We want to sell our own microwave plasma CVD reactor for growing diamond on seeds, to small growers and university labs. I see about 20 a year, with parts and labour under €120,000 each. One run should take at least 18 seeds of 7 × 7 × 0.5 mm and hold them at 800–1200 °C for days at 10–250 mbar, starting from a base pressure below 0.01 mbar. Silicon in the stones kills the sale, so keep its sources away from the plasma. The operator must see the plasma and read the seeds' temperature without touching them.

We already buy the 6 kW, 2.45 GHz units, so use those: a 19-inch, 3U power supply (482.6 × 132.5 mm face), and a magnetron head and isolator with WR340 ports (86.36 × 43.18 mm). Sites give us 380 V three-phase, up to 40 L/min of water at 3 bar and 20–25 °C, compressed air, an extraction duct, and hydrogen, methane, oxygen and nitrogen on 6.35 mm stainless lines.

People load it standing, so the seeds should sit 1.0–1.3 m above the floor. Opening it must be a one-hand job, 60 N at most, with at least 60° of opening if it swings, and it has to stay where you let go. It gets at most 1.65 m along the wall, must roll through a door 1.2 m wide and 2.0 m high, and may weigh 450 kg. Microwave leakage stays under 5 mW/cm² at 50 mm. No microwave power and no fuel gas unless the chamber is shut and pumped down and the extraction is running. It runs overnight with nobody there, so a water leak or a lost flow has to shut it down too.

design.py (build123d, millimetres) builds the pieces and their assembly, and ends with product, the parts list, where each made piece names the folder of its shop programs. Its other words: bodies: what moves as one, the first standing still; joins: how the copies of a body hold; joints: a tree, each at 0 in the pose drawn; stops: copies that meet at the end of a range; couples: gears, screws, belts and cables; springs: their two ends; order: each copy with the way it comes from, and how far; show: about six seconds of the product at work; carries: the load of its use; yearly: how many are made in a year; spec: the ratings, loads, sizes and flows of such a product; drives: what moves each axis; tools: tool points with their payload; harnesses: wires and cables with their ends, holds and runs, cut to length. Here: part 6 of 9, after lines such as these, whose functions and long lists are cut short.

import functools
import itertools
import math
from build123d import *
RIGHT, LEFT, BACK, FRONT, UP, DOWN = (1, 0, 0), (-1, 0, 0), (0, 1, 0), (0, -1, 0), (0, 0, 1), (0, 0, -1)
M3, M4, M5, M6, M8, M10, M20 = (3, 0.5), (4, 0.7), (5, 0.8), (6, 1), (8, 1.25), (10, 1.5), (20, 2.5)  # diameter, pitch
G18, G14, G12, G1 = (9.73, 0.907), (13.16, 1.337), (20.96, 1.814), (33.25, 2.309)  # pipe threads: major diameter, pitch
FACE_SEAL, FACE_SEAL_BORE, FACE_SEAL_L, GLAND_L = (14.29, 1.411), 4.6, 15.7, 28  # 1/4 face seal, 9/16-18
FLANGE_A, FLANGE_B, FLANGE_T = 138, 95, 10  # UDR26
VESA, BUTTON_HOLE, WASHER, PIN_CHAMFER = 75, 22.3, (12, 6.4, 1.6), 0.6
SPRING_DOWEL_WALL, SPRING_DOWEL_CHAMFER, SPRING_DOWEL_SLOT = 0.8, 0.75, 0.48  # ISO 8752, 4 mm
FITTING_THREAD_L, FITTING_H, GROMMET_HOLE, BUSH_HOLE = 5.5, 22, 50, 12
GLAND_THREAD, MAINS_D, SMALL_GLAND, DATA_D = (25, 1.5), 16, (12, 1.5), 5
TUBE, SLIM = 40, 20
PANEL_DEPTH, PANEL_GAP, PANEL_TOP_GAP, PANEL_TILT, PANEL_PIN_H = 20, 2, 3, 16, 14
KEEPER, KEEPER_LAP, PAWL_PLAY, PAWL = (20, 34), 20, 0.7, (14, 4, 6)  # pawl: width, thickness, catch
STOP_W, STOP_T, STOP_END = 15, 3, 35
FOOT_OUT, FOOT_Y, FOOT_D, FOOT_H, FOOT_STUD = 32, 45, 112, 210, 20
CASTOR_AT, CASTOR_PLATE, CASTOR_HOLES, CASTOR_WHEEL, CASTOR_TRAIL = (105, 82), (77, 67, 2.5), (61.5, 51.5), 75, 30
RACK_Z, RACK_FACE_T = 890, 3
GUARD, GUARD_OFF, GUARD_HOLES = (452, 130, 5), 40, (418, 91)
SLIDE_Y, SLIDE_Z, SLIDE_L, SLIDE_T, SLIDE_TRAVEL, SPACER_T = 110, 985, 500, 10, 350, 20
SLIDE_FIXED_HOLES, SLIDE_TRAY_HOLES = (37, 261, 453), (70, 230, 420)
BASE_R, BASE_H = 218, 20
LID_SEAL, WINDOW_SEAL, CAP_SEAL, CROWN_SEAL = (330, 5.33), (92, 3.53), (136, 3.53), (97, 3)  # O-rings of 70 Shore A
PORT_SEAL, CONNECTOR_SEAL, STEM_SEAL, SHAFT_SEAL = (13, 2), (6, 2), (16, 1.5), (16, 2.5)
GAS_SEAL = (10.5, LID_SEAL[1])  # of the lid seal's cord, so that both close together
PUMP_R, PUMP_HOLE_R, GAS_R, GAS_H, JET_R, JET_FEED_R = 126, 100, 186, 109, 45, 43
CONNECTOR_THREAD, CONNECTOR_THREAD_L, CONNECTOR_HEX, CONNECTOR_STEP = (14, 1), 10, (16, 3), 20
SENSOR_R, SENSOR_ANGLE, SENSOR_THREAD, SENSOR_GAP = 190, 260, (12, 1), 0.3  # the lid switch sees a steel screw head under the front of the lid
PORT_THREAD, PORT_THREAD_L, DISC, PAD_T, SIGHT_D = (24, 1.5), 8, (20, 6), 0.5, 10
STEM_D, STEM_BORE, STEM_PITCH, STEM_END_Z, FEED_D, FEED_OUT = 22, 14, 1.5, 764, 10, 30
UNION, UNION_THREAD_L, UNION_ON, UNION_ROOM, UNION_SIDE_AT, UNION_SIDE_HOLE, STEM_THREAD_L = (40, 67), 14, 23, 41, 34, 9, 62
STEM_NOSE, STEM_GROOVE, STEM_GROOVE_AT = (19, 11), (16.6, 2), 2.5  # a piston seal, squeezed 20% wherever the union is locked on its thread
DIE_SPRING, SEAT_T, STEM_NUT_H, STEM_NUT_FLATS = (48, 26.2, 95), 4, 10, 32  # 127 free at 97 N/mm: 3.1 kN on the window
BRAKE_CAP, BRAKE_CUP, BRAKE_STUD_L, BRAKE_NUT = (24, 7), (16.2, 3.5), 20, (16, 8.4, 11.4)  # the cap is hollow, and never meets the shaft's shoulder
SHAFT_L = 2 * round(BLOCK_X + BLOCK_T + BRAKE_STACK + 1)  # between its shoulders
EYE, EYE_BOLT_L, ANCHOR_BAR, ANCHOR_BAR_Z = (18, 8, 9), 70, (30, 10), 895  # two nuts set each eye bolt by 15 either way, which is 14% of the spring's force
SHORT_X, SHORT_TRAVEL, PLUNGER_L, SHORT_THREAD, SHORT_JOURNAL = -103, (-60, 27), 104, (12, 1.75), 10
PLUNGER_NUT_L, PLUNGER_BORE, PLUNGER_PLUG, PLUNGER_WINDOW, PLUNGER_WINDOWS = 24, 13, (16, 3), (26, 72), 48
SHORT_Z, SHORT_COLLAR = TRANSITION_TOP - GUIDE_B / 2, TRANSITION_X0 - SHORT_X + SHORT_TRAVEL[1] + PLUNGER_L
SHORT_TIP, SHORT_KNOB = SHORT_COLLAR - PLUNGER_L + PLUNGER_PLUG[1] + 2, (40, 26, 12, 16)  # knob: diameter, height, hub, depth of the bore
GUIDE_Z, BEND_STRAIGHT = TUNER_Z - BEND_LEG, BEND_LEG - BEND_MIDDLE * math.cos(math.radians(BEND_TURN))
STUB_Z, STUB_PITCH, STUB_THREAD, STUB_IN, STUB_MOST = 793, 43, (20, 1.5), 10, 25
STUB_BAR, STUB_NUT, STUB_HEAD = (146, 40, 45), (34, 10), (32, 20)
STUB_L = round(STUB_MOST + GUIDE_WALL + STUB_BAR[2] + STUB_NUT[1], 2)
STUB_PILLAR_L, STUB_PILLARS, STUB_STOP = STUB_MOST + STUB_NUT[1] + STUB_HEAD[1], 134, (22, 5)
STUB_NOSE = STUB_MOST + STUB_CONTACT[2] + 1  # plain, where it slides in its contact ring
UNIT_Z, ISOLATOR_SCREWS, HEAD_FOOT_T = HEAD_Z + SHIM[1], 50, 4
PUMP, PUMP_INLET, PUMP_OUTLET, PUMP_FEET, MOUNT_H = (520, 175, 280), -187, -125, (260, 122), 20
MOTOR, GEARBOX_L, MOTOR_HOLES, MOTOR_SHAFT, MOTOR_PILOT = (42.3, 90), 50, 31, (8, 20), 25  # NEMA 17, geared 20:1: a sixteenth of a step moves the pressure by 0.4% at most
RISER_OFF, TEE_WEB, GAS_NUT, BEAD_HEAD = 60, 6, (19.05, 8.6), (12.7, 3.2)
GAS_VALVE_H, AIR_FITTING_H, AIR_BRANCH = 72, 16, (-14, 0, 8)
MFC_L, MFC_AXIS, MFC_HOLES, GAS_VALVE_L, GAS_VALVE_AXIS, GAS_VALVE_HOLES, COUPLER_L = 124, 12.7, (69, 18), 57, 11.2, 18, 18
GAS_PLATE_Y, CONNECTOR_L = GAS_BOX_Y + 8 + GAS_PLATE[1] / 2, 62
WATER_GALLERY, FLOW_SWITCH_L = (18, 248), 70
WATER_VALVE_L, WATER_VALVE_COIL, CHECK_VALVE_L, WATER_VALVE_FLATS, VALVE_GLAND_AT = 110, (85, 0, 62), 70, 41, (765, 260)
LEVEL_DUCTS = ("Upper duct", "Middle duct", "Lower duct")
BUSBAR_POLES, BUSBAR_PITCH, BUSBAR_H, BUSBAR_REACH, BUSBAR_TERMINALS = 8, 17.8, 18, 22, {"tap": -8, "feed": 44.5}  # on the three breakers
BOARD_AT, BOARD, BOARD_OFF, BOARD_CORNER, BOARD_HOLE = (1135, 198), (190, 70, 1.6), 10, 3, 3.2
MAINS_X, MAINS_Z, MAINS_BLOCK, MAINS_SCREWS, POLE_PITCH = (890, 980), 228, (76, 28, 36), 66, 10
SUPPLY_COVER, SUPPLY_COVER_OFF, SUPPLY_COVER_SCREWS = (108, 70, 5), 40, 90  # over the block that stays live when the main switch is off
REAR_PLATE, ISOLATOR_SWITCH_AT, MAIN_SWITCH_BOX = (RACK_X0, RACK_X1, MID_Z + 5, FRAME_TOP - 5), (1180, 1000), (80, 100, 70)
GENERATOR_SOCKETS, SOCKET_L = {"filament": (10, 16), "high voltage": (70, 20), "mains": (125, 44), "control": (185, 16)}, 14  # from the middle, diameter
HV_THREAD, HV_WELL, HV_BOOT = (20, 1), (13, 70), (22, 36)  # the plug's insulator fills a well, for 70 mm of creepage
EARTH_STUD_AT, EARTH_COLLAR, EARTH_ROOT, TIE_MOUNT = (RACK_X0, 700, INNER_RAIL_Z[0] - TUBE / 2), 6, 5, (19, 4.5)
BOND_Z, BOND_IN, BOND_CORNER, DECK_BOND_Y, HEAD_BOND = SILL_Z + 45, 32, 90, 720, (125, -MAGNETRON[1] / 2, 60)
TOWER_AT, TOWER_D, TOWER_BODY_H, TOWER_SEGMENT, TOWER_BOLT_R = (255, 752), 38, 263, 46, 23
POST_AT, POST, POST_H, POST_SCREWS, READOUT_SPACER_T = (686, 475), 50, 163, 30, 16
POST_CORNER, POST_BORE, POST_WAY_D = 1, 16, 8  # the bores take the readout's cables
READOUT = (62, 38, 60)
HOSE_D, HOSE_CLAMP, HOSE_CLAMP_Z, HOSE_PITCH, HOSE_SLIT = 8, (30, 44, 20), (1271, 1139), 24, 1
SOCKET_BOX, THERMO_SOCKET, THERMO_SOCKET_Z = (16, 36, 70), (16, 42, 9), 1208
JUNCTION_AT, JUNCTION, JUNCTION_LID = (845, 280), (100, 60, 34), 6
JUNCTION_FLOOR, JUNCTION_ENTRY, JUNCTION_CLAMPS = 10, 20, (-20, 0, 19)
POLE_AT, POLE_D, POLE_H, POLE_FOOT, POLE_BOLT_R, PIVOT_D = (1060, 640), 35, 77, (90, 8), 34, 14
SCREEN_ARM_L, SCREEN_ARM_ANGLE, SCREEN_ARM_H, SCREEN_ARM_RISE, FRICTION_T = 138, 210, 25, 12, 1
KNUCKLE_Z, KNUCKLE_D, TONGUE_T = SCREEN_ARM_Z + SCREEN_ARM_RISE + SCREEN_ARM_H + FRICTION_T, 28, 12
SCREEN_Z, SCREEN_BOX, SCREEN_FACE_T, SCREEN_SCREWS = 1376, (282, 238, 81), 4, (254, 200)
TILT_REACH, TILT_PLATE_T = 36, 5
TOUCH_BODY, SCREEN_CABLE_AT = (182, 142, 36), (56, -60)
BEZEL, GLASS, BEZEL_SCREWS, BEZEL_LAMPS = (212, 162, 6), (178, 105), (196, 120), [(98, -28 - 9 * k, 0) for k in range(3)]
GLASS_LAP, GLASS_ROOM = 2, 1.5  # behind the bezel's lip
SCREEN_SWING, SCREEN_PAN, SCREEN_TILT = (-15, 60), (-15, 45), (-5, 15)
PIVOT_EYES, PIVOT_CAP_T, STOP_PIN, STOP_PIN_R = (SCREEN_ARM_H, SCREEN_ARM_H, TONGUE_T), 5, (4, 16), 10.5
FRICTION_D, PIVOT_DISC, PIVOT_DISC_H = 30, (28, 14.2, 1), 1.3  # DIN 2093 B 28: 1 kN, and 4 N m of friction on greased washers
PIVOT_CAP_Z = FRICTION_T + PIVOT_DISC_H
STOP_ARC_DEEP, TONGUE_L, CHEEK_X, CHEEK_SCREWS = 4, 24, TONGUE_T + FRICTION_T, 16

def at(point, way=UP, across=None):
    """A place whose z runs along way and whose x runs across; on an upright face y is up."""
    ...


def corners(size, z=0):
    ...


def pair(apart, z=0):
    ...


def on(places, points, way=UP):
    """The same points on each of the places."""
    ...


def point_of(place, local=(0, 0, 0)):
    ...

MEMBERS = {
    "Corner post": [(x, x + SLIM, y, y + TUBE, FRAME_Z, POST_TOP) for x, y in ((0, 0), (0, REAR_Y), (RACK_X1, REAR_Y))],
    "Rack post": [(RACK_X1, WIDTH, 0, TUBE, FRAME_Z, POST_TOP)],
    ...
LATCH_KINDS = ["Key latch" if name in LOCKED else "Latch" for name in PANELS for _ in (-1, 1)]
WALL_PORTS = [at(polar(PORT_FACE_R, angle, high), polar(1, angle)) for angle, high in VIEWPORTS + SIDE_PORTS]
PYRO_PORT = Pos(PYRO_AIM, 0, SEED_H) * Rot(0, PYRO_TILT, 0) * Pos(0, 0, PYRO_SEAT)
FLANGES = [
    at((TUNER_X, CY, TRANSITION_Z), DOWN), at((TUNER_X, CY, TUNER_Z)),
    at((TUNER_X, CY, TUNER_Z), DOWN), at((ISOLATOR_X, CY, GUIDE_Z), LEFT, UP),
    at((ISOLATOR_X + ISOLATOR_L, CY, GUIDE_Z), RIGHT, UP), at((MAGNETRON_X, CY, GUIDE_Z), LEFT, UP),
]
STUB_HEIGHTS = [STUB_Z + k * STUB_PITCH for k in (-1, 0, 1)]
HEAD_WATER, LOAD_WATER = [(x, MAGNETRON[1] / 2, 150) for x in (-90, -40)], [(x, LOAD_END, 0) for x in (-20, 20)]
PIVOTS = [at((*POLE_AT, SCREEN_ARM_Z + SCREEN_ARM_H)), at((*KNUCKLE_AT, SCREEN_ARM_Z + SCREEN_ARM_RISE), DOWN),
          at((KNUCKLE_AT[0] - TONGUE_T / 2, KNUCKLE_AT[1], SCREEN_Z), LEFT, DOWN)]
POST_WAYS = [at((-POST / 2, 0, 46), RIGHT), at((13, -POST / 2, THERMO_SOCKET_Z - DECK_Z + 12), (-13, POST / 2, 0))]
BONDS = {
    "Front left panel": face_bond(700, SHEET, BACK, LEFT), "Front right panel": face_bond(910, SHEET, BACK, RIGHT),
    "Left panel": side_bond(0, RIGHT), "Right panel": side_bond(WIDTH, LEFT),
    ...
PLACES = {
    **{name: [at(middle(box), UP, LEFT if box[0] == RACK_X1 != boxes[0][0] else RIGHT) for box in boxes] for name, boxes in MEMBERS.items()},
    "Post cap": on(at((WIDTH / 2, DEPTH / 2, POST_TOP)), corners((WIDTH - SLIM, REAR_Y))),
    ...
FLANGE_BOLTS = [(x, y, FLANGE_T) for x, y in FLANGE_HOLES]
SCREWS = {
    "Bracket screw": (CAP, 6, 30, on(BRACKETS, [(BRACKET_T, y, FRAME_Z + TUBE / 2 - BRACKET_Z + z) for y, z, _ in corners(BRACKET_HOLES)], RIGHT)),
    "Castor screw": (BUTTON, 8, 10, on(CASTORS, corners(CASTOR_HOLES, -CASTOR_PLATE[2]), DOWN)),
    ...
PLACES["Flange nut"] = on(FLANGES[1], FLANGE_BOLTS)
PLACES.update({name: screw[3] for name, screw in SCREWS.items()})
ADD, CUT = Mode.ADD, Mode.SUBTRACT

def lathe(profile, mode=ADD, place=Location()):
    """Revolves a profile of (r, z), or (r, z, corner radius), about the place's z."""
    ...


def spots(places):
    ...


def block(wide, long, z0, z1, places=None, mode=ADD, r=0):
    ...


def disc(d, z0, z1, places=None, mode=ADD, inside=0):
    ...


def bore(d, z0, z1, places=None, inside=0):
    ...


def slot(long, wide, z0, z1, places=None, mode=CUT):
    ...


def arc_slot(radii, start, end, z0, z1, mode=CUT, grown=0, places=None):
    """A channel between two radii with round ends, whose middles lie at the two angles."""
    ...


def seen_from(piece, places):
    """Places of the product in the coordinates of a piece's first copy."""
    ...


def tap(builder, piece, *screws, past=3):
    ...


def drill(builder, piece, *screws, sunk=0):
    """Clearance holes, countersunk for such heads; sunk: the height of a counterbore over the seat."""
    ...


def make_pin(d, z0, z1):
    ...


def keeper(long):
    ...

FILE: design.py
def make_busbar():
    """Its pins stand in the breakers' upper clamps; each of its two terminals takes the three phases and the neutral."""
    with BuildPart() as comb:
        block(BUSBAR_POLES * BUSBAR_PITCH, BUSBAR_H, -8, 8, [(0, BUSBAR_H / 2, 0)])
        block(7, 8, -3.5, 3.5, [(BUSBAR_PITCH * (k - (BUSBAR_POLES - 1) / 2), -4, 0) for k in range(BUSBAR_POLES)])
        block(4 * POLE_PITCH + 4, BUSBAR_H, 0, BUSBAR_REACH, [(x, BUSBAR_H / 2, 0) for x in BUSBAR_TERMINALS.values()])
        poles = [x + POLE_PITCH * (k - 1.5) for x in BUSBAR_TERMINALS.values() for k in range(4)]
        bore(5, BUSBAR_REACH - 12, BUSBAR_REACH, [(x, BUSBAR_H / 2, 0) for x in poles])
    return comb.part


def make_main_switch():
    with BuildPart() as switch:
        block(*MAIN_SWITCH_BOX[:2], -MAIN_SWITCH_BOX[2], 0, r=5)
        disc(20, 0, 6)
        disc(6, 6, 16)
        slot(28, 8, -10, 0, [at((x, -50, -35), FRONT) for x in (-18, 18)])
        tap(switch, "Main switch", "Main switch screw")
    return switch.part


def make_main_switch_handle():
    with BuildPart() as handle:
        disc(52, 6.2, 14)
        block(12, 56, 14, 34, r=4)
        bore(6.1, 6, 16)
    return handle.part


# ================================================================ On the deck
def make_tower_body():
    with BuildPart() as tower:
        lathe([(7, 0), (30, 0), (30, 5.5), (15, 5.5), (13, 28), (9, 28), (9, TOWER_BODY_H - 70), (TOWER_D / 2, TOWER_BODY_H - 60), (TOWER_D / 2, TOWER_BODY_H), (0, TOWER_BODY_H),
               (0, 20), (7, 20)])
        drill(tower, "Tower body", "Tower screw")
    return tower.part


def make_lamp():
    with BuildPart() as lamp:
        disc(TOWER_D, 0, TOWER_SEGMENT)
        chamfer(lamp.edges().filter_by(GeomType.CIRCLE), 1)
    return lamp.part


def make_instrument_post():
    with BuildPart() as post:
        block(POST, POST, 0, POST_H, r=POST_CORNER)
        bore(POST_BORE, 0, POST_H)
        bore(POST_WAY_D, -3, POST / 2, POST_WAYS)
        tap(post, "Instrument post", "Post screw", "Readout screw", "Hose clamp screw", "Socket screw", "Thermocouple screw")
    return post.part


def make_readout_spacer():
    with BuildPart() as spacer:
        block(POST + 4, POST + 2, 0, READOUT_SPACER_T, [(0, -1, 0)], r=3)
        bore(POST_BORE, 0, READOUT_SPACER_T)
        drill(spacer, "Readout spacer", "Readout screw")
    return spacer.part


def make_pyrometer_readout():
    wide, deep, high = READOUT
    with BuildPart() as readout:
        with BuildSketch(Plane.YZ):
            Polygon((7, 0), (7, high), (7 - deep, high), (7 - deep, 12), (17 - deep, 0), align=None)
        extrude(amount=wide / 2, both=True)
        block(POST, 18, 0, 4, [(0, 15, 0)])
        disc(5, 0, 1, [at((8 * k, 7 - deep, 22), FRONT) for k in range(-2, 3)])  # keys
        drill(readout, "Pyrometer readout", "Readout screw")
    return readout.part


def make_readout_display():
    with BuildPart() as display:
        block(READOUT[0] - 6, 26, 0, 0.6, [at((0, 7 - READOUT[1], READOUT[2] - 15), FRONT)])
    return display.part


def make_hose_clamp():
    """Its screw draws the slit shut on two hoses."""
    wide, long, high = HOSE_CLAMP
    with BuildPart() as clamp:
        block(wide, long, 0, high, r=3)
        bore(HOSE_D, -wide, wide, [at((0, y, high / 2), RIGHT) for y, _, _ in pair(HOSE_PITCH)])
        block(wide, long, -HOSE_SLIT / 2, HOSE_SLIT / 2, [(0, (long - HOSE_PITCH) / 2, high / 2)], CUT)
        drill(clamp, "Hose clamp", "Hose clamp screw")
    return clamp.part


def make_sensor_socket():
    with BuildPart() as socket:
        block(*SOCKET_BOX[1:], 0, SOCKET_BOX[0], r=2)
        drill(socket, "Sensor socket", "Socket screw", sunk=5)
    return socket.part


def make_thermocouple_socket():
    with BuildPart() as socket:
        block(*THERMO_SOCKET[:2], 0, THERMO_SOCKET[2], r=3)
        drill(socket, "Thermocouple socket", "Thermocouple screw")
    return socket.part


def make_junction_box():
    long, wide, high = JUNCTION
    with BuildPart() as box:
        block(long - 1, wide - 1, 0, high - JUNCTION_LID, r=3)
        block(long - 6, wide - 6, JUNCTION_FLOOR, high, mode=CUT, r=2)
        block(12, 24, JUNCTION_FLOOR, JUNCTION_CLAMPS[2] + 5, [(JUNCTION_CLAMPS[0] - 6, 0, 0)])
        bore(3, -8, 0, on(at(JUNCTION_CLAMPS, RIGHT), pair(5) + pair(15)))
        bore(BUSH_HOLE + 2, 0, JUNCTION_FLOOR, [(JUNCTION_ENTRY, 0, 0)])
        tap(box, "Junction box", "Junction screw", past=1)
    return box.part


def make_junction_lid():
    long, wide, _ = JUNCTION
    with BuildPart() as lid:
        block(long, wide, 0, JUNCTION_LID, r=3)
        block(long - 5.9, wide - 5.9, -3, 0, r=2)
        block(long - 9, wide - 9, -3, JUNCTION_LID - 3, mode=CUT, r=1)
    return lid.part


def pivot_spigot(builder, piece, k):
    """The cap is screwed hard onto its end, and a disc spring under the cap presses the friction washers."""
    place = seen_from(piece, PIVOTS)[k]
    disc(PIVOT_D - 0.05, -PIVOT_EYES[k] - FRICTION_T, PIVOT_CAP_Z, [place])
    bore(STOP_PIN[0], -STOP_PIN[1] - 1, 0, seen_from(piece, "Stop pin")[2 * k:2 * k + 2])
    bore(M6[0], -20, 0, [seen_from(piece, "Pivot screw")[k]])


def pivot_eye(piece, k, start, end):
    """The two stop pins run in the arcs."""
    place = seen_from(piece, PIVOTS)[k] * Pos(0, 0, -PIVOT_EYES[k])
    bore(PIVOT_D, 0, PIVOT_EYES[k], [place])
    half = STOP_PIN[0] / 2 + 0.1
    arc_slot((STOP_PIN_R - half, STOP_PIN_R + half), start + 0.5, end - 0.5, 0, STOP_ARC_DEEP, places=[place, place * Rot(0, 0, 180)])


def make_stop_pin(long):
    """Its slot lies in the line of the load."""
    d = STOP_PIN[0]
    with BuildPart() as pin:
        with Locations((0, 0, -long / 2)):
            Cylinder(d / 2, long)
            chamfer(pin.edges().filter_by(GeomType.CIRCLE), SPRING_DOWEL_CHAMFER, 0.5 * SPRING_DOWEL_WALL)
            Cylinder(d / 2 - SPRING_DOWEL_WALL, long, mode=CUT)
        with Locations((0, -d / 2, -long / 2)):
            Box(SPRING_DOWEL_SLOT, d, long, mode=CUT)
    return pin.part


def make_friction_washer():
    with BuildPart() as washer:
        disc(FRICTION_D, 0, FRICTION_T, inside=PIVOT_D + 0.3)
        bore(STOP_PIN[0] + 0.3, 0, FRICTION_T, pair(2 * STOP_PIN_R))
    return washer.part


def make_pivot_cap():
    with BuildPart() as cap:
        add(make_pin(KNUCKLE_D, 0, PIVOT_CAP_T))
        drill(cap, "Pivot cap", "Pivot screw")
    return cap.part


def make_screen_pole():
    r, t = POLE_FOOT[0] / 2, POLE_FOOT[1]
    with BuildPart() as pole:
        lathe([(0, 0), (r, 0), (r, t - 1), (r - 1, t), (POLE_D / 2, t, 5), (POLE_D / 2, POLE_H), (0, POLE_H)])
        pivot_spigot(pole, "Screen pole", 0)
        drill(pole, "Screen pole", "Pole screw")
    return pole.part


def make_screen_arm():
    """Two eyes and the cranked web between them."""
    r, far, rise, high = POLE_D / 2, SCREEN_ARM_L, SCREEN_ARM_RISE, SCREEN_ARM_H
    with BuildPart() as arm:
        with BuildSketch() as plan:
            with Locations((0, 0), (far, 0)):
                Circle(r)
            Rectangle(far, 26, align=(Align.MIN, Align.CENTER))
            fillet(plan.vertices().filter_by(lambda corner: abs(corner.Y) > 1), 9)
        extrude(amount=rise + high)
        with BuildSketch(Plane.XZ) as side:
            Polygon((-r - 1, 0), (24, 0), (far - 24, rise), (far + r + 1, rise), (far + r + 1, rise + high), (far - 50, rise + high), (24, high), (-r - 1, high), align=None)
            fillet(side.vertices().filter_by_position(Axis.X, 0, far), 30)
        extrude(amount=POLE_D, both=True, mode=Mode.INTERSECT)
        pivot_eye("Screen arm", 0, -SCREEN_SWING[1], -SCREEN_SWING[0])
        pivot_eye("Screen arm", 1, *SCREEN_PAN)
    return arm.part


def make_screen_knuckle():
    high = SCREEN_Z - KNUCKLE_Z
    with BuildPart() as knuckle:
        disc(KNUCKLE_D, 0, high + KNUCKLE_D / 2)
        block(20, KNUCKLE_D, high - TONGUE_L, high + KNUCKLE_D / 2, pair(TONGUE_T + 20), CUT)
        pivot_spigot(knuckle, "Screen knuckle", 1)
        pivot_eye("Screen knuckle", 2, *SCREEN_TILT)
    return knuckle.part


def make_tilt_bracket():
    with BuildPart() as bracket:
        block(TONGUE_T, KNUCKLE_D, -TILT_REACH, -TILT_PLATE_T, [(CHEEK_X, 0, 0)])
        disc(KNUCKLE_D, -TONGUE_T / 2, TONGUE_T / 2, [at((CHEEK_X, 0, -TILT_REACH), RIGHT)])
        pivot_spigot(bracket, "Tilt bracket", 2)
        tap(bracket, "Tilt bracket", "Cheek screw")
    return bracket.part


def make_screen_plate():
    """VESA 75."""
    with BuildPart() as plate:
        block(VESA + 16, VESA + 16, -TILT_PLATE_T, 0, r=6)
        tap(plate, "Screen plate", "Bracket plate screw")
        drill(plate, "Screen plate", "Cheek screw")
    return plate.part


def make_screen_box():
    wide, high, deep = SCREEN_BOX
    with BuildPart() as box:
        block(wide, high, 0, deep, r=6)
        block(wide - 6, high - 6, 3, deep, mode=CUT, r=3)
        block(20, 25, 3, deep, corners((wide - 22, high - 27)), r=4)
        bore(7, deep - 12, deep, corners(SCREEN_SCREWS))
        bore(SMALL_GLAND[0] + 0.6, 0, 3, [(*SCREEN_CABLE_AT, 0)])
        drill(box, "Screen box", "Bracket plate screw")
    return box.part


def make_screen_insert():
    with BuildPart() as insert:
        disc(7, -10, 0, inside=6)
    return insert.part


def make_screen_face():
    with BuildPart() as face:
        block(*SCREEN_BOX[:2], 0, SCREEN_FACE_T, r=6)
        block(TOUCH_BODY[0] + 1, TOUCH_BODY[1] + 1, 0, SCREEN_FACE_T, mode=CUT, r=2)
        drill(face, "Screen face", "Screen screw", "Bezel screw")
    return face.part


def make_touch_panel():
    with BuildPart() as panel:
        block(*BEZEL[:2], 0, BEZEL[2], r=4)
        chamfer(panel.edges().group_by(Axis.Z)[-1], 1.5)
        block(*TOUCH_BODY[:2], -TOUCH_BODY[2], 0, r=3)
        block(*GLASS, BEZEL[2] - 2, BEZEL[2], mode=CUT)
        block(*[side + 2 * (GLASS_LAP + GLASS_ROOM) for side in GLASS], BEZEL[2] - 2, BEZEL[2] - 1, mode=CUT)
        bore(3, BEZEL[2] - 0.4, BEZEL[2], BEZEL_LAMPS)
        tap(panel, "Touch panel", "Bezel screw", past=0.6)
    return panel.part


def make_touch_glass():
    with BuildPart() as glass:
        block(*[side + 2 * GLASS_LAP for side in GLASS], BEZEL[2] - 2, BEZEL[2] - 1)
    return glass.part


def make_panel_pin():
    return make_pin(6, -4, PANEL_PIN_H)


def make_latch_keeper():
    return keeper(KEEPER[1])


def make_side_keeper():
    return keeper(KEEPER[1] + KEEPER_LAP)


# ================================================================ Product
STEEL, SHEET_STEEL, GALVANISED, STAINLESS = "mild steel S235", "steel DC01", "galvanised steel DX51D", "stainless steel 304"
ALUMINIUM, COPPER, BRASS = "aluminium 6061-T6", "copper OFHC", "brass C360"
FRAME_PAINT, PANEL_PAINT, INSIDE_PAINT, BEND_PAINT = "#b4b4b0 paint", "#b3b5b9 paint", "#2b2c2e paint", "#12528a paint"
FOOT = "levelling foot M20 x 180, base 112, 1500 kg"
CASTOR = "swivel castor, top plate 77 x 67, 75 x 32 nylon, 150 kg"
LATCH = "flush slide latch 26 x 42, snap-in, with return spring"
KEY_LATCH = "flush slide latch 26 x 42 with key lock, snap-in, with return spring"
STOP = "emergency stop operator for a 22 mm hole, mushroom 40, latching, twist to release"
START = "push button operator for a 22 mm hole, green, spring return"
GENERATOR = "magnetron power supply for 6 kW, 19 inch 3U, 380 V three-phase 9.5 kW"
SLIDE = "two-member ball slide for racks, 35 x 10 x 500, travel 350, tapped M4"
ANGLE_VALVE = "KF25 bellows angle valve with air cylinder 32 x 10, spring to shut"
STEPPER_NAME = "stepper motor NEMA 17 x 40 with JST PH socket, 1.5 A, 0.42 N m, and low-backlash planetary gearbox 20:1"
FAN_NAME = "cabinet fan 120 x 38 with brushless motor, 24 V 7 W, 185 m3/h"
MAIN_SWITCH_NAME = "enclosed main switch 4-pole 32 A 400 V, lockable"
TOWER_NAME = "light tower 38 mm, 3 segments, 400 high, LED 24 V"
JUNCTION_NAME = "sensor junction box 100 x 60 x 34 with terminals and a push-on lid"
READOUT_NAME = "temperature readout for an infrared head and three thermocouples, 24 V, 4 to 20 mA, with a latching limit relay on the thermocouples"
TOUCH = "touch panel 8 inch, cut-out 183 x 143, 24 V 8 W over its Ethernet cable"


def thread(outside, size, start, end):
    return [{"male": outside, "d": size[0], "pitch": size[1], "from": start, "to": end}]


def male(size, z0, z1, places=None):
    return [t for place in spots(places) for t in thread(True, size, point_of(place, (0, 0, z0)), point_of(place, (0, 0, z1)))]


def female(size, z0, z1, places=None):
    return [{**t, "male": False} for t in male(size, z0, z1, places)]


def flange_threads(piece, flanges):
    return female(M6, -FLANGE_T - 13, -FLANGE_T, seen_from(piece, on(flanges, FLANGE_BOLTS)))


def face_seal_threads(long, axis):
    return male(FACE_SEAL, 4.8, 14, [at((-way[0] * long / 2, 0, axis), way) for way in (LEFT, RIGHT)])


def made(material, finish, threads=None):
    return {"material": material, "finish": finish, **({"threads": threads} if threads else {})}


def bought(name, material, finish, grams, threads=None):
    return {"bought": name, "grams": grams, **made(material, finish, threads)}


def o_ring(seal):
    return {"bought": f"ORING {seal[0]}x{seal[1]}", "material": "rubber FKM", "finish": "black rubber"}


def flow_controller(slm):
    return bought(f"mass flow controller 1/4 face seal, {slm} slm, 28.5 wide", "stainless steel 316L", "grey paint", 736,
                  face_seal_threads(MFC_L, MFC_AXIS) + female(M4, 0, 6, corners(MFC_HOLES)[::3]))


def rail_device(name, grams):
    return bought(name, "PA6", "light grey plastic", grams)


PIECES = {
    **{name: made(STEEL, FRAME_PAINT) for name in MEMBERS},
    "Post cap": made(STEEL, FRAME_PAINT),
    "Castor pad": made(STEEL, FRAME_PAINT),
    "Rest pad": made(STEEL, FRAME_PAINT),
    "Long panel stop": made(STEEL, FRAME_PAINT),
    "Short panel stop": made(STEEL, FRAME_PAINT),
    "Spring hanger": made(STEEL, FRAME_PAINT),
    "Anchor bar": made(STEEL, FRAME_PAINT),
    "Anchor bolt": bought("eye bolt DIN 444 LB M8 x 70, 8.8", "steel", "zinc steel", 36, male(M8, -EYE_BOLT_L, -12)),
    "Anchor nut": {"bought": "ISO4032 M8"},
    "Foot bracket": made(ALUMINIUM, "#26252a paint"),
    "Levelling foot": bought(FOOT, "PA6-GF30", "#26252a plastic", 190),
    "Foot stud": bought(FOOT, "steel", "zinc steel", 480, male(M20, 44, FOOT_H)),
    "Foot nut": {"bought": "ISO4035 M20"},
    "Castor plate": bought(CASTOR, "steel", "zinc steel", 170),
    "Castor fork": bought(CASTOR, "steel", "blackened steel", 260),
    "Castor wheel": bought(CASTOR, "PA6", "#c9c9c4 plastic", 130),
    "Left floor": made(GALVANISED, "zinc steel"),
    "Right floor": made(GALVANISED, "zinc steel"),
    "Partition": made(SHEET_STEEL, INSIDE_PAINT),
    "Shelf": made(GALVANISED, "zinc steel"),
    "Deck": made("aluminium 5052-H32", "aluminium"),
    "Service panel": made(STEEL, PANEL_PAINT),
    "Rear plate": made(SHEET_STEEL, INSIDE_PAINT),
    "Front left panel": made(SHEET_STEEL, PANEL_PAINT),
    "Front right panel": made(SHEET_STEEL, PANEL_PAINT),
    "Left panel": made(SHEET_STEEL, PANEL_PAINT),
    "Right panel": made(SHEET_STEEL, PANEL_PAINT),
    "Rear left panel": made(SHEET_STEEL, PANEL_PAINT),
    "Rear right panel": made(SHEET_STEEL, PANEL_PAINT),
    "Panel pin": made(STEEL, FRAME_PAINT),
    "Latch body": bought(LATCH, "PC-ABS", "black plastic", 9),
    "Latch slider": bought(LATCH, "PC-ABS", "black plastic", 5),
    "Key latch body": bought(KEY_LATCH, "PC-ABS", "black plastic", 9),
    "Key latch slider": bought(KEY_LATCH, "PC-ABS", "black plastic", 7),
    "Latch keeper": made(STEEL, FRAME_PAINT),
    "Side keeper": made(STEEL, FRAME_PAINT),
    "Name plate": made("brass C260", "brass"),
    "Stop shroud": bought("emergency stop guard for 22 mm buttons, 58 x 38", "PA6", "yellow plastic", 14),
    "Stop button body": bought(STOP, "PA6", "black plastic", 14, male((22, 1.5), -13, -0.5)),
    "Stop button head": bought(STOP, "PA6", "#9c2a2e plastic", 14),
    "Legend plate": bought("legend plate for 22 mm buttons, 30 x 41", "PA6", "black plastic", 1),
    "Start button body": bought(START, "PA6", "black plastic", 12, male((22, 1.5), -14, -1)),
    "Start button cap": bought(START, "PC", "#2f8a6a plastic", 3),
    "Button nut": bought("fixing ring M22 x 1.5 for push buttons", "PA6", "grey plastic", 3, female((22, 1.5), 0, 6)),
    "Contact block": bought("clip-on contact block for 22 mm buttons, two contacts, 10 A", "PA6", "grey plastic", 29),
    "Generator": bought(GENERATOR, "steel and electronics", "#c3c5c6 paint", 22000,
                        female(M6, -9, RACK_FACE_T, corners(GUARD_HOLES)) + male(HV_THREAD, -SOCKET_L, 0, seen_from("Generator", "High-voltage plug"))),
    "Generator display": bought(GENERATOR, "glass", "#4f5155 plastic", 30),
    "Generator knob": bought(GENERATOR, "ABS", "black plastic", 10),
    "Generator switch": bought(GENERATOR, "PA6", "black plastic", 15),
    "Generator key": bought(GENERATOR, "ABS", "black plastic", 1),
    "Generator lamp": bought(GENERATOR, "PC", "#3a1518 plastic", 1),
    "Guard standoff": bought("hexagon standoff M6 x 40, male and female", "brass", "nickel", 27, male(M6, -8, 0) + female(M6, GUARD_OFF - 12, GUARD_OFF)),
    "Rack guard": made("acrylic", "#b68f58 plastic"),
    "Guard washer": {"bought": "ISO7089 M6", "finish": "stainless"},
    "Slide spacer": made(ALUMINIUM, "dark grey paint"),
    "Slide track": bought(SLIDE, "steel", "blackened steel", 214),
    "Slide runner": bought(SLIDE, "steel", "blackened steel", 161, female(M4, 3.6, SLIDE_T, [(x, 0, 0) for x in SLIDE_TRAY_HOLES])),
    "Tray": made(SHEET_STEEL, FRAME_PAINT),
    "Rack top cover": made(GALVANISED, "zinc steel"),
    "Rack side cover": made(GALVANISED, "zinc steel"),
    "High-voltage plug": bought("angled single-pole high-voltage cable plug, 20 kV 10 A, coupling nut M20 x 1", "brass and PTFE", "nickel", 95, female(HV_THREAD, -12, 0)),
    "Chamber base": made(ALUMINIUM, "aluminium", female(CONNECTOR_THREAD, 0, CONNECTOR_THREAD_L, [(0, GAS_R, 0)])),
    "Plenum cover": made(ALUMINIUM, "aluminium"),
    "Base water cover": made(ALUMINIUM, "aluminium"),
    "Pump stub": made(ALUMINIUM, "aluminium"),
    "Lid": made(ALUMINIUM, "aluminium", female(PORT_THREAD, -PORT_THREAD_L, 0, WALL_PORTS)),
    "Lid water cover": made(ALUMINIUM, "aluminium"),
    "Gas plug": made(ALUMINIUM, "aluminium"),
    "Lid cap": made(ALUMINIUM, "aluminium", female(PORT_THREAD, -PORT_THREAD_L, 0, [PYRO_PORT])),
    "Lid crown": made(ALUMINIUM, "aluminium"),
    "Lid seal": o_ring(LID_SEAL),
    "RF gasket": bought("spiral microwave gasket ring 227 x 3 of stainless spring ribbon, open, without a core, 0.4 N/mm", "stainless spring steel 301", "stainless", 3),
    "Gas seal": o_ring(GAS_SEAL),
    "Connector seal": o_ring(CONNECTOR_SEAL),
    "Gas connector": made("stainless steel 316L", "stainless", male(CONNECTOR_THREAD, -CONNECTOR_THREAD_L, 0) + male(FACE_SEAL, CONNECTOR_L - FACE_SEAL_L, CONNECTOR_L - 4.8)),
    "Lid switch": bought("inductive safety sensor M12 x 1, flush, range 4 mm on steel, 24 V, two pulse-tested channels", "brass", "nickel", 35, male(SENSOR_THREAD, SENSOR_GAP - BASE_H, 0)),
    "Wall thermocouple": bought("screw-in thermocouple M6, type K, with lead", STAINLESS, "stainless", 5, male(M6, -8, 0)),
    "Arc sensor": bought("optical arc sensor M6 with quartz light guide and lead, 24 V, solid-state contact 0.3 A that opens on light", STAINLESS, "stainless", 12, male(M6, -8, 0)),
    "Window seal": o_ring(WINDOW_SEAL),
    "Window pad": made("PTFE", "white plastic"),
    "Quartz ring": made("quartz glass", "clear"),
    "Stage bottom": made(COPPER, "copper"),
    "Stage baffle": made(COPPER, "copper"),
    "Stage top": made(COPPER, "copper"),
    "Stage stem": made(COPPER, "copper", male((STEM_D, STEM_PITCH), STEM_NOSE[1], STEM_THREAD_L)),
    "Feed tube": made(COPPER, "copper"),
    "Stage cover": made("molybdenum", "#7d8085 steel"),
    "Seed holder": made("molybdenum", "#7d8085 steel"),
    "Diamond seed": {**bought("diamond seed plate 7 x 7 x 0.5", "diamond", "clear", 0.09), "prop": True},
    "Cap seal": o_ring(CAP_SEAL),
    "Crown seal": o_ring(CROWN_SEAL),
    "Port seal": o_ring(PORT_SEAL),
    "Port window": made("quartz glass", "clear"),
    "Port pad": made("PTFE", "white plastic"),
    "Viewport nut": made(STAINLESS, "stainless", male(PORT_THREAD, -PORT_THREAD_L, 0)),
    "Side port": made(STAINLESS, "stainless", male(PORT_THREAD, -PORT_THREAD_L, 0)),
    "Pyrometer tube": made(STAINLESS, "stainless", male(PORT_THREAD, -PORT_THREAD_L, 0)),
    "Pyrometer head": bought("infrared thermometer sensing head M12 x 1, 300 to 1400 C", "stainless steel 304", "stainless", 60, male(SENSOR_THREAD, -9, 0)),
    "Lid handle": made(ALUMINIUM, "black anodised"),
    "Lid fitting": bought("push-in water fitting G1/8, 8 mm tube, straight, dark", "brass", "#3b3a3a plastic", 16, male(G18, -FITTING_THREAD_L, 0)),
    "Base fitting": bought("push-in water fitting G1/8, 8 mm tube, straight", "brass", "nickel", 16, male(G18, -FITTING_THREAD_L, 0)),
    "Hinge arm": made(ALUMINIUM, "aluminium"),
    "Hinge block": made(ALUMINIUM, "aluminium"),
    "Hinge bush": bought("flanged plain bush 16 x 18 x 17, bronze with PTFE", "bronze", "bronze", 9),
    "Hinge spring": bought("die spring 16 x 8, free length 38, 33.9 N/mm", "spring steel", "blue paint", 19),
    "Hinge friction washer": made("phosphor bronze", "bronze"),
    "Hinge disc spring": bought("disc spring DIN 2093 B 31.5 x 16.3 x 1.25, free length 2.15, 3300 N/mm", "spring steel", "blackened steel", 5.6),
    "Hinge cap": made(STAINLESS, "stainless"),
    "Brake nut": {"bought": "ISO7040 M10", "finish": "zinc steel"},
    "Hinge shaft": made("stainless steel 303", "stainless", male(M10, SHAFT_L / 2, SHAFT_L / 2 + BRAKE_STUD_L, [at((0, 0, 0), way) for way in (UP, DOWN)])),
    "Spring pin": made("stainless steel 17-4PH", "stainless"),
    "Lid spring": made("spring steel", "zinc steel"),
    "Lid rest": made(ALUMINIUM, "aluminium"),
    "Lid buffer": bought("rubber buffer, domed, 20 x 32, M6 stud", "rubber NR", "black rubber", 16, male(M6, -12, 0)),
    "Coaxial tube": made(ALUMINIUM, "aluminium"),
    "Transition body": made(ALUMINIUM, "aluminium"),
    "Transition cover": made(ALUMINIUM, "aluminium"),
    "Doorknob": made(BRASS, "brass"),
    "Short plunger": made(BRASS, "brass", female(SHORT_THREAD, PLUNGER_L - PLUNGER_NUT_L, PLUNGER_L)),
    "Plunger plug": made("brass C260", "brass"),
    "Short contact": bought("contact finger strip 80 x 8, silver-plated, 2.8 high when free", "beryllium copper", "silver", 2.5),
    "Stem contact": bought("contact finger ring 26 x 8 for a rod of 22, silver-plated, 21.4 inside when free", "beryllium copper", "silver", 6),
    "Stub contact": bought("contact finger ring 22 x 8 for a rod of 18, silver-plated, 17.4 inside when free", "beryllium copper", "silver", 5),
    "Short screw": made("stainless steel 303", "stainless", male(SHORT_THREAD, SHORT_TIP, SHORT_COLLAR)),
    "Short knob": made(ALUMINIUM, "black anodised"),
    "Spring seat": made(STAINLESS, "stainless"),
    "Window spring": bought("die spring 50 x 25, free length 127, 97 N/mm", "spring steel", "blue paint", 614),
    "Stem nut": made(BRASS, "brass", female((STEM_D, STEM_PITCH), 0, STEM_NUT_H)),
    "Water union": made(BRASS, "brass", female((STEM_D, STEM_PITCH), -UNION_THREAD_L, 0)),
    "Stem seal": o_ring(STEM_SEAL),
    "Guide flange": made(ALUMINIUM, "aluminium"),
    "Bend flange": made(ALUMINIUM, BEND_PAINT),
    "Tuner tube": made(ALUMINIUM, "aluminium"),
    "Bend tube": made(ALUMINIUM, BEND_PAINT),
    "Bend middle": made(ALUMINIUM, BEND_PAINT),
    "Straight tube": made(ALUMINIUM, "aluminium"),
    "Stub bar": made(ALUMINIUM, "aluminium", female(STUB_THREAD, 0, STUB_BAR[2], [(z - STUB_Z, 0, 0) for z in STUB_HEIGHTS])),
    "Tuning stub": made(BRASS, "silver", male(STUB_THREAD, STUB_NOSE + 1, STUB_L)),
    "Stub lock nut": made(BRASS, "brass", female(STUB_THREAD, 0, STUB_NUT[1])),
    "Stub stop pillar": bought("hexagon standoff M5 x 55, male and female", "brass", "nickel", 24, male(M5, -8, 0) + female(M5, STUB_PILLAR_L - 10, STUB_PILLAR_L)),
    "Stub stop": made(STAINLESS, "stainless"),

    "Isolator": bought("WR340 isolator 2450 MHz 6 kW: circulator, water load and reflected-power detector", "aluminium and ferrite", "aluminium", 6500, flange_threads("Isolator", FLANGES[3:5]) + female(M6, UNIT_Z - GUIDE_Z, UNIT_Z - GUIDE_Z + 13, pair(ISOLATOR_SCREWS)) + female(G14, -10, 0, [at(p, BACK) for p in LOAD_WATER])),
    "Magnetron head": bought("magnetron head 2450 MHz 6 kW, water-cooled, WR340 launcher, with filament transformer and thermal cut-out", "aluminium, copper and steel", "#c3c5c6 paint", 15000, flange_threads("Magnetron head", FLANGES[5:]) + female(G14, -10, 0, [at(p, BACK) for p in HEAD_WATER]) + female(M6, -8, 0, [at(HEAD_BOND, FRONT)])),
    "Flange nut": {"bought": "ISO4032 M6"},
    **{name: bought("slotted laminated shim 30 x 30 x 8, peeled to suit in layers of 0.1", "aluminium", "aluminium", 10) for name in ("Shim", "Plate shim")},
    **{name: bought("extra large washer 22 x 6.4 x 2", STAINLESS, "stainless", 5.5) for name in ("Large washer", "Plate washer")},
    "Gauge cross": bought("vacuum reducing cross KF25 with two KF16 branches", STAINLESS, "stainless", 210),
    "Gauge tee": bought("vacuum tee KF16 with a cube body, arms 40", STAINLESS, "stainless", 110),
    "Vacuum switch": bought("vacuum switch KF16, two contacts 24 V 2 A that close below 400 mbar absolute, M12 socket", STAINLESS, "stainless", 160),
    "Capacitance gauge": bought("capacitance gauge KF16, 1000 mbar", STAINLESS, "grey paint", 337),
    "Pirani gauge": bought("vacuum gauge KF16, Pirani, with a relay contact 24 V 0.5 A that closes below 0.01 mbar", STAINLESS, "grey paint", 107),
    "Isolation valve": bought(ANGLE_VALVE, STAINLESS, "stainless", 230),
    "Isolation poppet": bought(ANGLE_VALVE, STAINLESS, "stainless", 48),
    "Vacuum elbow": bought("vacuum pipe fitting elbow KF25", STAINLESS, "stainless", 142),
    "Throttle body": made(ALUMINIUM, "aluminium"),
    "Throttle shaft": made(STAINLESS, "stainless"),
    "Throttle sleeve": made("PEEK", "#b9a98c plastic"),
    "Throttle stop pin": bought("slotted spring pin ISO 8752 4 x 12, heavy duty, 11.24 kN", "spring steel", "blackened steel", 0.7),
    "Throttle seal": o_ring(SHAFT_SEAL),
    "Throttle adapter": made(ALUMINIUM, "aluminium"),
    "Throttle motor": bought(STEPPER_NAME, "steel", "black paint", 560, female(M3, -4.5, 0, corners((MOTOR_HOLES, MOTOR_HOLES)))),
    "Throttle motor shaft": bought(STEPPER_NAME, "steel", "ground steel", 70),
    "Foreline bellows": {**bought("vacuum bellows hose KF25, 250 long", "stainless steel 316", "stainless", 130), "flexible": True},
    "Exhaust bellows": bought("vacuum bellows hose KF25, 100 long", "stainless steel 316", "stainless", 85),
    "Vacuum pump": bought("two-stage rotary vane vacuum pump with three-phase motor 380 V 550 W, 16 m3/h, KF25 ports", "aluminium and cast iron", "dark grey paint", 29800),
    "Pump mount": bought("rubber mount 30 x 20, M8 stud and tapped hole", "rubber NR", "black rubber", 38, male(M8, -12, 0) + female(M8, MOUNT_H - 10, MOUNT_H)),
    "Exhaust riser": made(STAINLESS, "stainless"),
    "Exhaust pipe": made(STAINLESS, "stainless"),
    "Weld flange": made(STAINLESS, "stainless"),
    "Exhaust collar": made(STAINLESS, "stainless"),
    "Exhaust nozzle": made(STAINLESS, "stainless"),
    "KF25 ring": bought("centering ring KF25, stainless with FKM O-ring", STAINLESS, "stainless", 7.6),
    "KF25 seal": bought("centering ring KF25, stainless with FKM O-ring", "rubber FKM", "black rubber", 3.8),
    "KF25 clamp": bought("KF25 clamp, two hinged halves with a wing nut", "aluminium", "aluminium", 33),
    "KF25 clamp jaw": bought("KF25 clamp, two hinged halves with a wing nut", "aluminium", "aluminium", 33),
    "KF16 ring": bought("centering ring KF16, stainless with FKM O-ring", STAINLESS, "stainless", 2.5),
    "KF16 seal": bought("centering ring KF16, stainless with FKM O-ring", "rubber FKM", "black rubber", 2.6),
    "KF16 clamp": bought("KF16 clamp, two hinged halves with a wing nut", "aluminium", "aluminium", 26),
    "KF16 clamp jaw": bought("KF16 clamp, two hinged halves with a wing nut", "aluminium", "aluminium", 26),
    "Gas box": made(STAINLESS, "stainless"),
    "Gas box cover": made(STAINLESS, "stainless"),
    "Gas box door": made(STAINLESS, "stainless"),
    "Extraction switch": bought("differential air pressure switch with lead, contact 24 V 1.5 A that closes at 20 Pa", "PC", "grey plastic", 70),
    "Gas plate": made(ALUMINIUM, "aluminium"),
    "Hydrogen controller": flow_controller(1),
    "Trace gas controller": flow_controller(0.1),
    "Oxygen controller": flow_controller(0.02),  # wide open, it leaves 400 sccm of hydrogen too rich to burn
    "Vent controller": flow_controller(10),
    "Gas valve": bought("gas diaphragm valve 1/4 face seal, air to open", "stainless steel 316L", "stainless", 270, face_seal_threads(GAS_VALVE_L, GAS_VALVE_AXIS) + female(M5, 0, 6, corners((GAS_VALVE_HOLES, GAS_VALVE_HOLES))[::3])
                        + female(M5, GAS_VALVE_H - 5, GAS_VALVE_H)),
    "Gas coupler": bought("rotating female union 1/4 face seal, with gaskets", "stainless steel 316L", "stainless", 70, female(FACE_SEAL, -12, 0) + female(FACE_SEAL, COUPLER_L, COUPLER_L + 12)),
    "Gas gland": bought("weld gland 1/4 face seal, 28 long, with female nut and gasket", "stainless steel 316L", "stainless", 38, female(FACE_SEAL, -12, 0)),
    "Air tee": bought("push-in run tee M5, 4 mm tube, swivelling", "brass", "nickel", 5, male(M5, -4, 0)),
    "Air elbow": bought("push-in elbow M5, 4 mm tube, swivelling", "brass", "nickel", 5, male(M5, -4, 0)),
    "Gas hatch cover": made(STAINLESS, "stainless"),
    "Gas outlet": bought("male weld connector 1/4 face seal, 28 long", "stainless steel 316L", "stainless", 27, male(FACE_SEAL, 4.8, 14)),
    "Line gland": bought("weld gland 1/4 face seal, 28 long, with retained gasket", "stainless steel 316L", "stainless", 6),
    "Line nut": bought("female nut 1/4 face seal", "stainless steel 316L", "stainless", 30, female(FACE_SEAL, -12, 0)),
    "Gas manifold": made("stainless steel 316L", "stainless"),
    "Gas line": made("stainless steel 316L", "stainless"),
    "Fuel gas riser": made("stainless steel 316L", "stainless"),
    "Nitrogen riser": made("stainless steel 316L", "stainless"),
    "Nitrogen tail": made("stainless steel 316L", "stainless"),
    "Oxygen riser": made("stainless steel 316L", "stainless"),
    "Vent riser": made("stainless steel 316L", "stainless"),
    "Branch tee": made("stainless steel 316L", "stainless"),
    "Riser standoff": bought("hexagon standoff M5 x 60, male and female", STAINLESS, "stainless", 38, male(M5, -8, 0) + female(M5, RISER_OFF - 10, RISER_OFF)),
    "Riser saddle": made("acetal (POM)", "black plastic"),
    "Riser strap": made(STAINLESS, "stainless"),
    "Exhaust spigot": made(STEEL, PANEL_PAINT),
    "Water manifold": made(ALUMINIUM, "aluminium"),
    "Drip tray": made("HDPE", "black plastic"),
    "Manifold plug": bought("screw plug G1/2 with bonded seal", "brass", "nickel", 40, male(G12, -11, 0)),
    "Water nipple": bought("hose nipple G1 for 25 mm hose, with bonded seal", "brass", "brass", 190, male(G1, -14, 0)),
    "Water valve": bought("solenoid water valve G1, normally closed, Kv 8, 24 V 8 W, with screw terminals and suppressor diode", "brass", "brass", 1150,
                          male(G1, -14, 0) + female(G1, WATER_VALVE_L - 16, WATER_VALVE_L)),
    "Check valve": bought("spring check valve G1 for water, Kv 8", "brass", "brass", 390, male(G1, -14, 0) + female(G1, CHECK_VALVE_L - 16, CHECK_VALVE_L)),
    "Valve gland": bought("cable gland M12 x 1.5 for cable of 3 to 6", "PA6", "black plastic", 4, male(SMALL_GLAND, -9, 0)),
    "Valve gland nut": bought("lock nut M12 x 1.5 for cable glands", "PA6", "black plastic", 0.8, female(SMALL_GLAND, 0, 5)),
    "Flow switch": bought("water flow switch G1/4 with temperature sensor, 1 to 15 L/min, 24 V", "brass", "brass", 220, male(G14, -8, 0) + female(G14, FLOW_SWITCH_L - 10, FLOW_SWITCH_L)),
    "Small water fitting": bought("push-in water fitting G1/4, 8 mm tube, straight", "brass", "nickel", 22, male(G14, -FITTING_THREAD_L, 0)),
    "Large water fitting": bought("push-in water fitting G1/4, 12 mm tube, straight", "brass", "nickel", 30, male(G14, -FITTING_THREAD_L, 0)),
    "Head water fitting": bought("compression water fitting G1/4, 12 mm tube, straight, with support sleeve", "brass", "nickel", 38, male(G14, -FITTING_THREAD_L, 0)),
    "Leak switch": bought("float switch for drain pans, on a bracket, with leads, reed contact 24 V 0.25 A that opens when wet", "PP", "white plastic", 22),
    "Fan frame": bought(FAN_NAME, "PBT", "black plastic", 180),
    "Fan rotor": bought(FAN_NAME, "PBT", "dark grey plastic", 124),
    "Fan guard": bought("finger guard for 120 mm fans", "PA6", "black plastic", 12),
    "Pilot valve block": bought("valve terminal with six 3/2 pilot valves, 24 V 1 W each", "aluminium", "dark grey plastic", 620, female(M4, 0, 10, pair(100))),
    "Air regulator": bought("filter regulator with gauge, 6 mm push-in, 0.5 to 8 bar", "aluminium", "grey paint", 260, female(M4, 0, 10, pair(30))),
    "Mounting plate": made(GALVANISED, "zinc steel"),
    "Mounting rail": bought("top hat rail 35 x 7.5, 360 long", "steel", "zinc steel", 125),
    **{name: bought("slotted wire duct 40 x 60 with cover, 360 long", "PVC", "grey plastic", 140) for name in LEVEL_DUCTS},
    "Upright duct": bought("slotted wire duct 40 x 60 with cover, 480 long", "PVC", "grey plastic", 200),
    "Riser duct": bought("slotted wire duct 40 x 60 with cover, 320 long", "PVC", "grey plastic", 125),
    "Tie mount": bought("self-adhesive cable tie mount 19 x 19", "PA6", "white plastic", 0.9),
    "Guard switch": bought("coded magnetic guard switch 36 x 26 x 13 with leads, two reed contacts 24 V 0.25 A, assured on at 5 mm and off at 15", "PBT", "red plastic", 24),
    "Guard magnet": bought("coded magnet 36 x 26 x 13 for a guard switch", "PBT", "red plastic", 20),
    "Guard switch pad": made("acrylic", "black plastic"),
    "Guard magnet pad": made("acrylic", "black plastic"),
    "Earth stud": bought("screw-in earthing stud M6 with toothed collar and nut", "brass", "brass", 13, male(M6, -EARTH_ROOT, 0)),
    "Welded earth stud": bought("weld-on earthing stud M6 with a flange of 20, collar and nut", STEEL, "nickel", 14),
    "Generator breaker": rail_device("circuit breaker 3-pole C25 400 V", 330),
    "Pump breaker": rail_device("motor circuit breaker 3-pole 1.6 A 400 V", 330),
    "Control breaker": rail_device("circuit breaker 2-pole C4 400 V", 220),
    "Contactor": rail_device("contactor 3-pole 25 A, coil 24 V DC", 254),
    "Power supply": rail_device("rail power supply 24 V 6.5 A 156 W", 432),
    "Controller": rail_device("programmable controller with an Ethernet port that feeds 24 V to a panel, 16 inputs, 16 outputs in three groups with their own feeds, 24 V 16 W; outputs and sensor feed limited to 0.5 A", 415),
    "Analogue module": rail_device("analogue extension for the controller, 6 inputs, 2 outputs, 24 V 2 W; sensor feeds limited to 0.5 A", 220),
    "Safety relay": rail_device("safety relay 24 V, two channels, monitored reset", 193),
    "Stepper driver": rail_device("rail stepper driver 24 V 2 A", 150),
    "Terminal": rail_device("feed-through terminal block 4 mm2 32 A", 9),
    "Earth terminal": {**rail_device("earth terminal block 6 mm2", 16), "finish": "green plastic"},
    "Interlock board": made("FR4", "green plastic"),
    "Board standoff": bought("hexagon standoff M3 x 10, male and female", "brass", "nickel", 2, male(M3, -5, 0) + female(M3, BOARD_OFF - 6, BOARD_OFF)),
    "Supply block": bought("screw-on terminal block, 5 poles, 10 mm2, 57 A 690 V", "PA6", "light grey plastic", 70),
    "Supply cover": made("acrylic", "clear"),
    "Cover standoff": bought("hexagon standoff M4 x 40, male and female", "brass", "nickel", 13, male(M4, -6, 0) + female(M4, SUPPLY_COVER_OFF - 8, SUPPLY_COVER_OFF)),
    "Busbar": bought("insulated comb busbar 16 mm2 80 A 400 V, three phases and neutral, 8 modules, with two sets of terminals", "copper and PA6", "light grey plastic", 170),
    "Mains gland": bought("cable gland M25 x 1.5 for cable of 11 to 17", "PA6", "black plastic", 20, male(GLAND_THREAD, -9, 0)),
    "Gland nut": bought("lock nut M25 x 1.5 for cable glands", "PA6", "black plastic", 3, female(GLAND_THREAD, 0, 6)),
    "Main switch": bought(MAIN_SWITCH_NAME, "PC", "black plastic", 380, female(M4, -10, 0, corners((60, 60)))),
    "Main switch handle": bought(MAIN_SWITCH_NAME, "PA6", "red plastic", 30),
    "Shelf grommet": bought("rubber grommet, hole 50, sheet 2", "rubber EPDM", "black rubber", 7),
    "Partition grommet": bought("rubber grommet, hole 50, sheet 1.5", "rubber EPDM", "black rubber", 7),
    "Deck grommet": bought("rubber grommet, hole 50, sheet 5", "rubber EPDM", "black rubber", 9),
    "Deck bush": bought("snap-in cable bush, hole 12, bore 9.5, sheet 5", "PA6", "black plastic", 0.4),
    "Tower body": bought(TOWER_NAME, "PC", "white plastic", 190),
    "Green lamp": bought(TOWER_NAME, "PC", "#a9cdb9 plastic", 40),
    "Amber lamp": bought(TOWER_NAME, "PC", "#e0883a plastic", 40),
    "Red lamp": bought(TOWER_NAME, "PC", "#a81c26 plastic", 45),
    "Instrument post": made(ALUMINIUM, "aluminium"),
    "Readout spacer": made("phenolic laminate", "#8a5a36 plastic"),
    "Pyrometer readout": bought(READOUT_NAME, "ABS", "#d9dad6 plastic", 160),
    "Readout display": bought(READOUT_NAME, "glass", "#5d6462 plastic", 5),
    "Hose clamp": made("acetal (POM)", "black plastic"),
    "Sensor socket": bought("sensor cable socket box 70 x 36 x 16, M8 sockets", "PBT", "black plastic", 50),
    "Thermocouple socket": bought("miniature thermocouple socket and plug, type K", "PA6", "white plastic", 10),
    "Junction box": bought(JUNCTION_NAME, "ABS", "white plastic", 80, female(M4, 0, 8, [(0, 0, 0), (40, 0, 0)])),
    "Junction lid": bought(JUNCTION_NAME, "ABS", "white plastic", 24),
    "Screen pole": made(ALUMINIUM, "black anodised"),
    "Screen arm": made(ALUMINIUM, "black anodised"),
    "Screen knuckle": made(ALUMINIUM, "black anodised"),
    "Friction washer": made("phosphor bronze", "bronze"),
    "Pivot spring": bought("disc spring DIN 2093 B 28 x 14.2 x 1, free length 1.8, 1950 N/mm", "spring steel", "blackened steel", 3.6),
    "Pivot cap": made(ALUMINIUM, "black anodised"),
    "Stop pin": bought("slotted spring pin ISO 8752 4 x 16, heavy duty, 11.24 kN", "spring steel", "blackened steel", 0.95),
    "Tilt bracket": made(ALUMINIUM, "black anodised"),
    "Screen plate": made(ALUMINIUM, "black anodised"),
    "Screen box": made("PA12", "#c9ccd1 paint"),
    "Screen insert": {"bought": "INSERT M6x10"},
    "Screen gland": bought("cable gland M12 x 1.5 for cable of 3 to 6", "PA6", "black plastic", 4, male(SMALL_GLAND, -9, 0)),
    "Screen gland nut": bought("lock nut M12 x 1.5 for cable glands", "PA6", "black plastic", 0.8, female(SMALL_GLAND, 0, 5)),
    "Screen face": made("aluminium 5052-H32", "#c9ccd1 paint"),
    "Touch panel": bought(TOUCH, "ABS", "#c4c7cb plastic", 750, female(M4, 0, 4.5, corners(BEZEL_SCREWS))),
    "Touch glass": bought(TOUCH, "glass", "#54585a plastic", 60),
    **{name: {"bought": f"{kind} M{d}x{long}", "finish": "zinc steel" if name == "Target screw" else "stainless"} for name, (kind, d, long, _) in SCREWS.items()},
}


def every(*pieces):
    return [f"{piece}-{k + 1}" for piece in pieces for k in range(len(PLACES[piece]))]


def some(piece, *numbers):
    return [f"{piece}-{k}" for k in numbers]


def touching(a, b):
    """Whether two boxes share a face."""
    shared = [min(a[k + 1], b[k + 1]) - max(a[k], b[k]) for k in (0, 2, 4)]
    return min(shared) > -0.01 and sorted(shared)[1] > 1


def member_at(point):
    return next(copy for copy, box in FRAME_TUBES.items() if all(box[2 * k] <= v <= box[2 * k + 1] for k, v in enumerate(point)))


def welded_to_frame(piece, *points):
    """Each copy is welded to the tubes in which these points of it lie."""
    return [[copy, member_at(point_of(place, point)), "weld"] for copy, place in zip(every(piece), PLACES[piece]) for point in points]


def stud_at(place):
    return next(copy for piece in ("Earth stud", "Welded earth stud") for copy, stud in zip(every(piece), PLACES[piece]) if stud is place)


LATCH_BODIES, LATCH_SLIDERS = ([f"{kind} {part}-{LATCH_KINDS[:k].count(kind) + 1}" for k, kind in enumerate(LATCH_KINDS)] for part in ("body", "slider"))
BOND_STUDS = {name: (stud_at(own), stud_at(frame)) for name, (own, frame, _) in BONDS.items()}
FRAME_TUBES = {copy: box for name, boxes in MEMBERS.items() for copy, box in zip(every(name), boxes)}
KF25_PAIRS = [("Pump stub-1", "Gauge cross-1"), ("Gauge cross-1", "Isolation valve-1"), ("Isolation valve-1", "Vacuum elbow-1"), ("Vacuum elbow-1", "Throttle body-1"),
              ("Throttle body-1", "Foreline bellows-1"), ("Foreline bellows-1", "Vacuum pump-1"), ("Vacuum pump-1", "Vacuum elbow-2"), ("Vacuum elbow-2", "Exhaust bellows-1"),
              ("Exhaust bellows-1", "Weld flange-1"), ("Weld flange-2", "Weld flange-3"), ("Weld flange-4", "Exhaust nozzle-1")]
KF16_PAIRS = [("Gauge cross-1", "Vacuum switch-1"), ("Gauge cross-1", "Gauge tee-1"), ("Gauge tee-1", "Pirani gauge-1"), ("Gauge tee-1", "Capacitance gauge-1")]
CONTROLLERS = every("Hydrogen controller", "Trace gas controller", "Oxygen controller", "Vent controller")
RISERS = [*every("Fuel gas riser"), "Nitrogen riser-1", "Oxygen riser-1", "Vent riser-1"]

JOINS = [
    # MIG
    *[[a, b, "weld"] for a in FRAME_TUBES for b in FRAME_TUBES if a < b and touching(FRAME_TUBES[a], FRAME_TUBES[b])],
    *welded_to_frame("Post cap", (0, 0, -1)), *welded_to_frame("Panel pin", (0, 0, -1)),
    *welded_to_frame("Latch keeper", (0, KEEPER[1] + 1, 0)), *welded_to_frame("Side keeper", (0, KEEPER[1] + 1, STOP_T + 1)),
    *welded_to_frame("Castor pad", (SLIM / 2 - CASTOR_AT[0], 0, 0), (0, TUBE / 2 - CASTOR_AT[1], 0)),
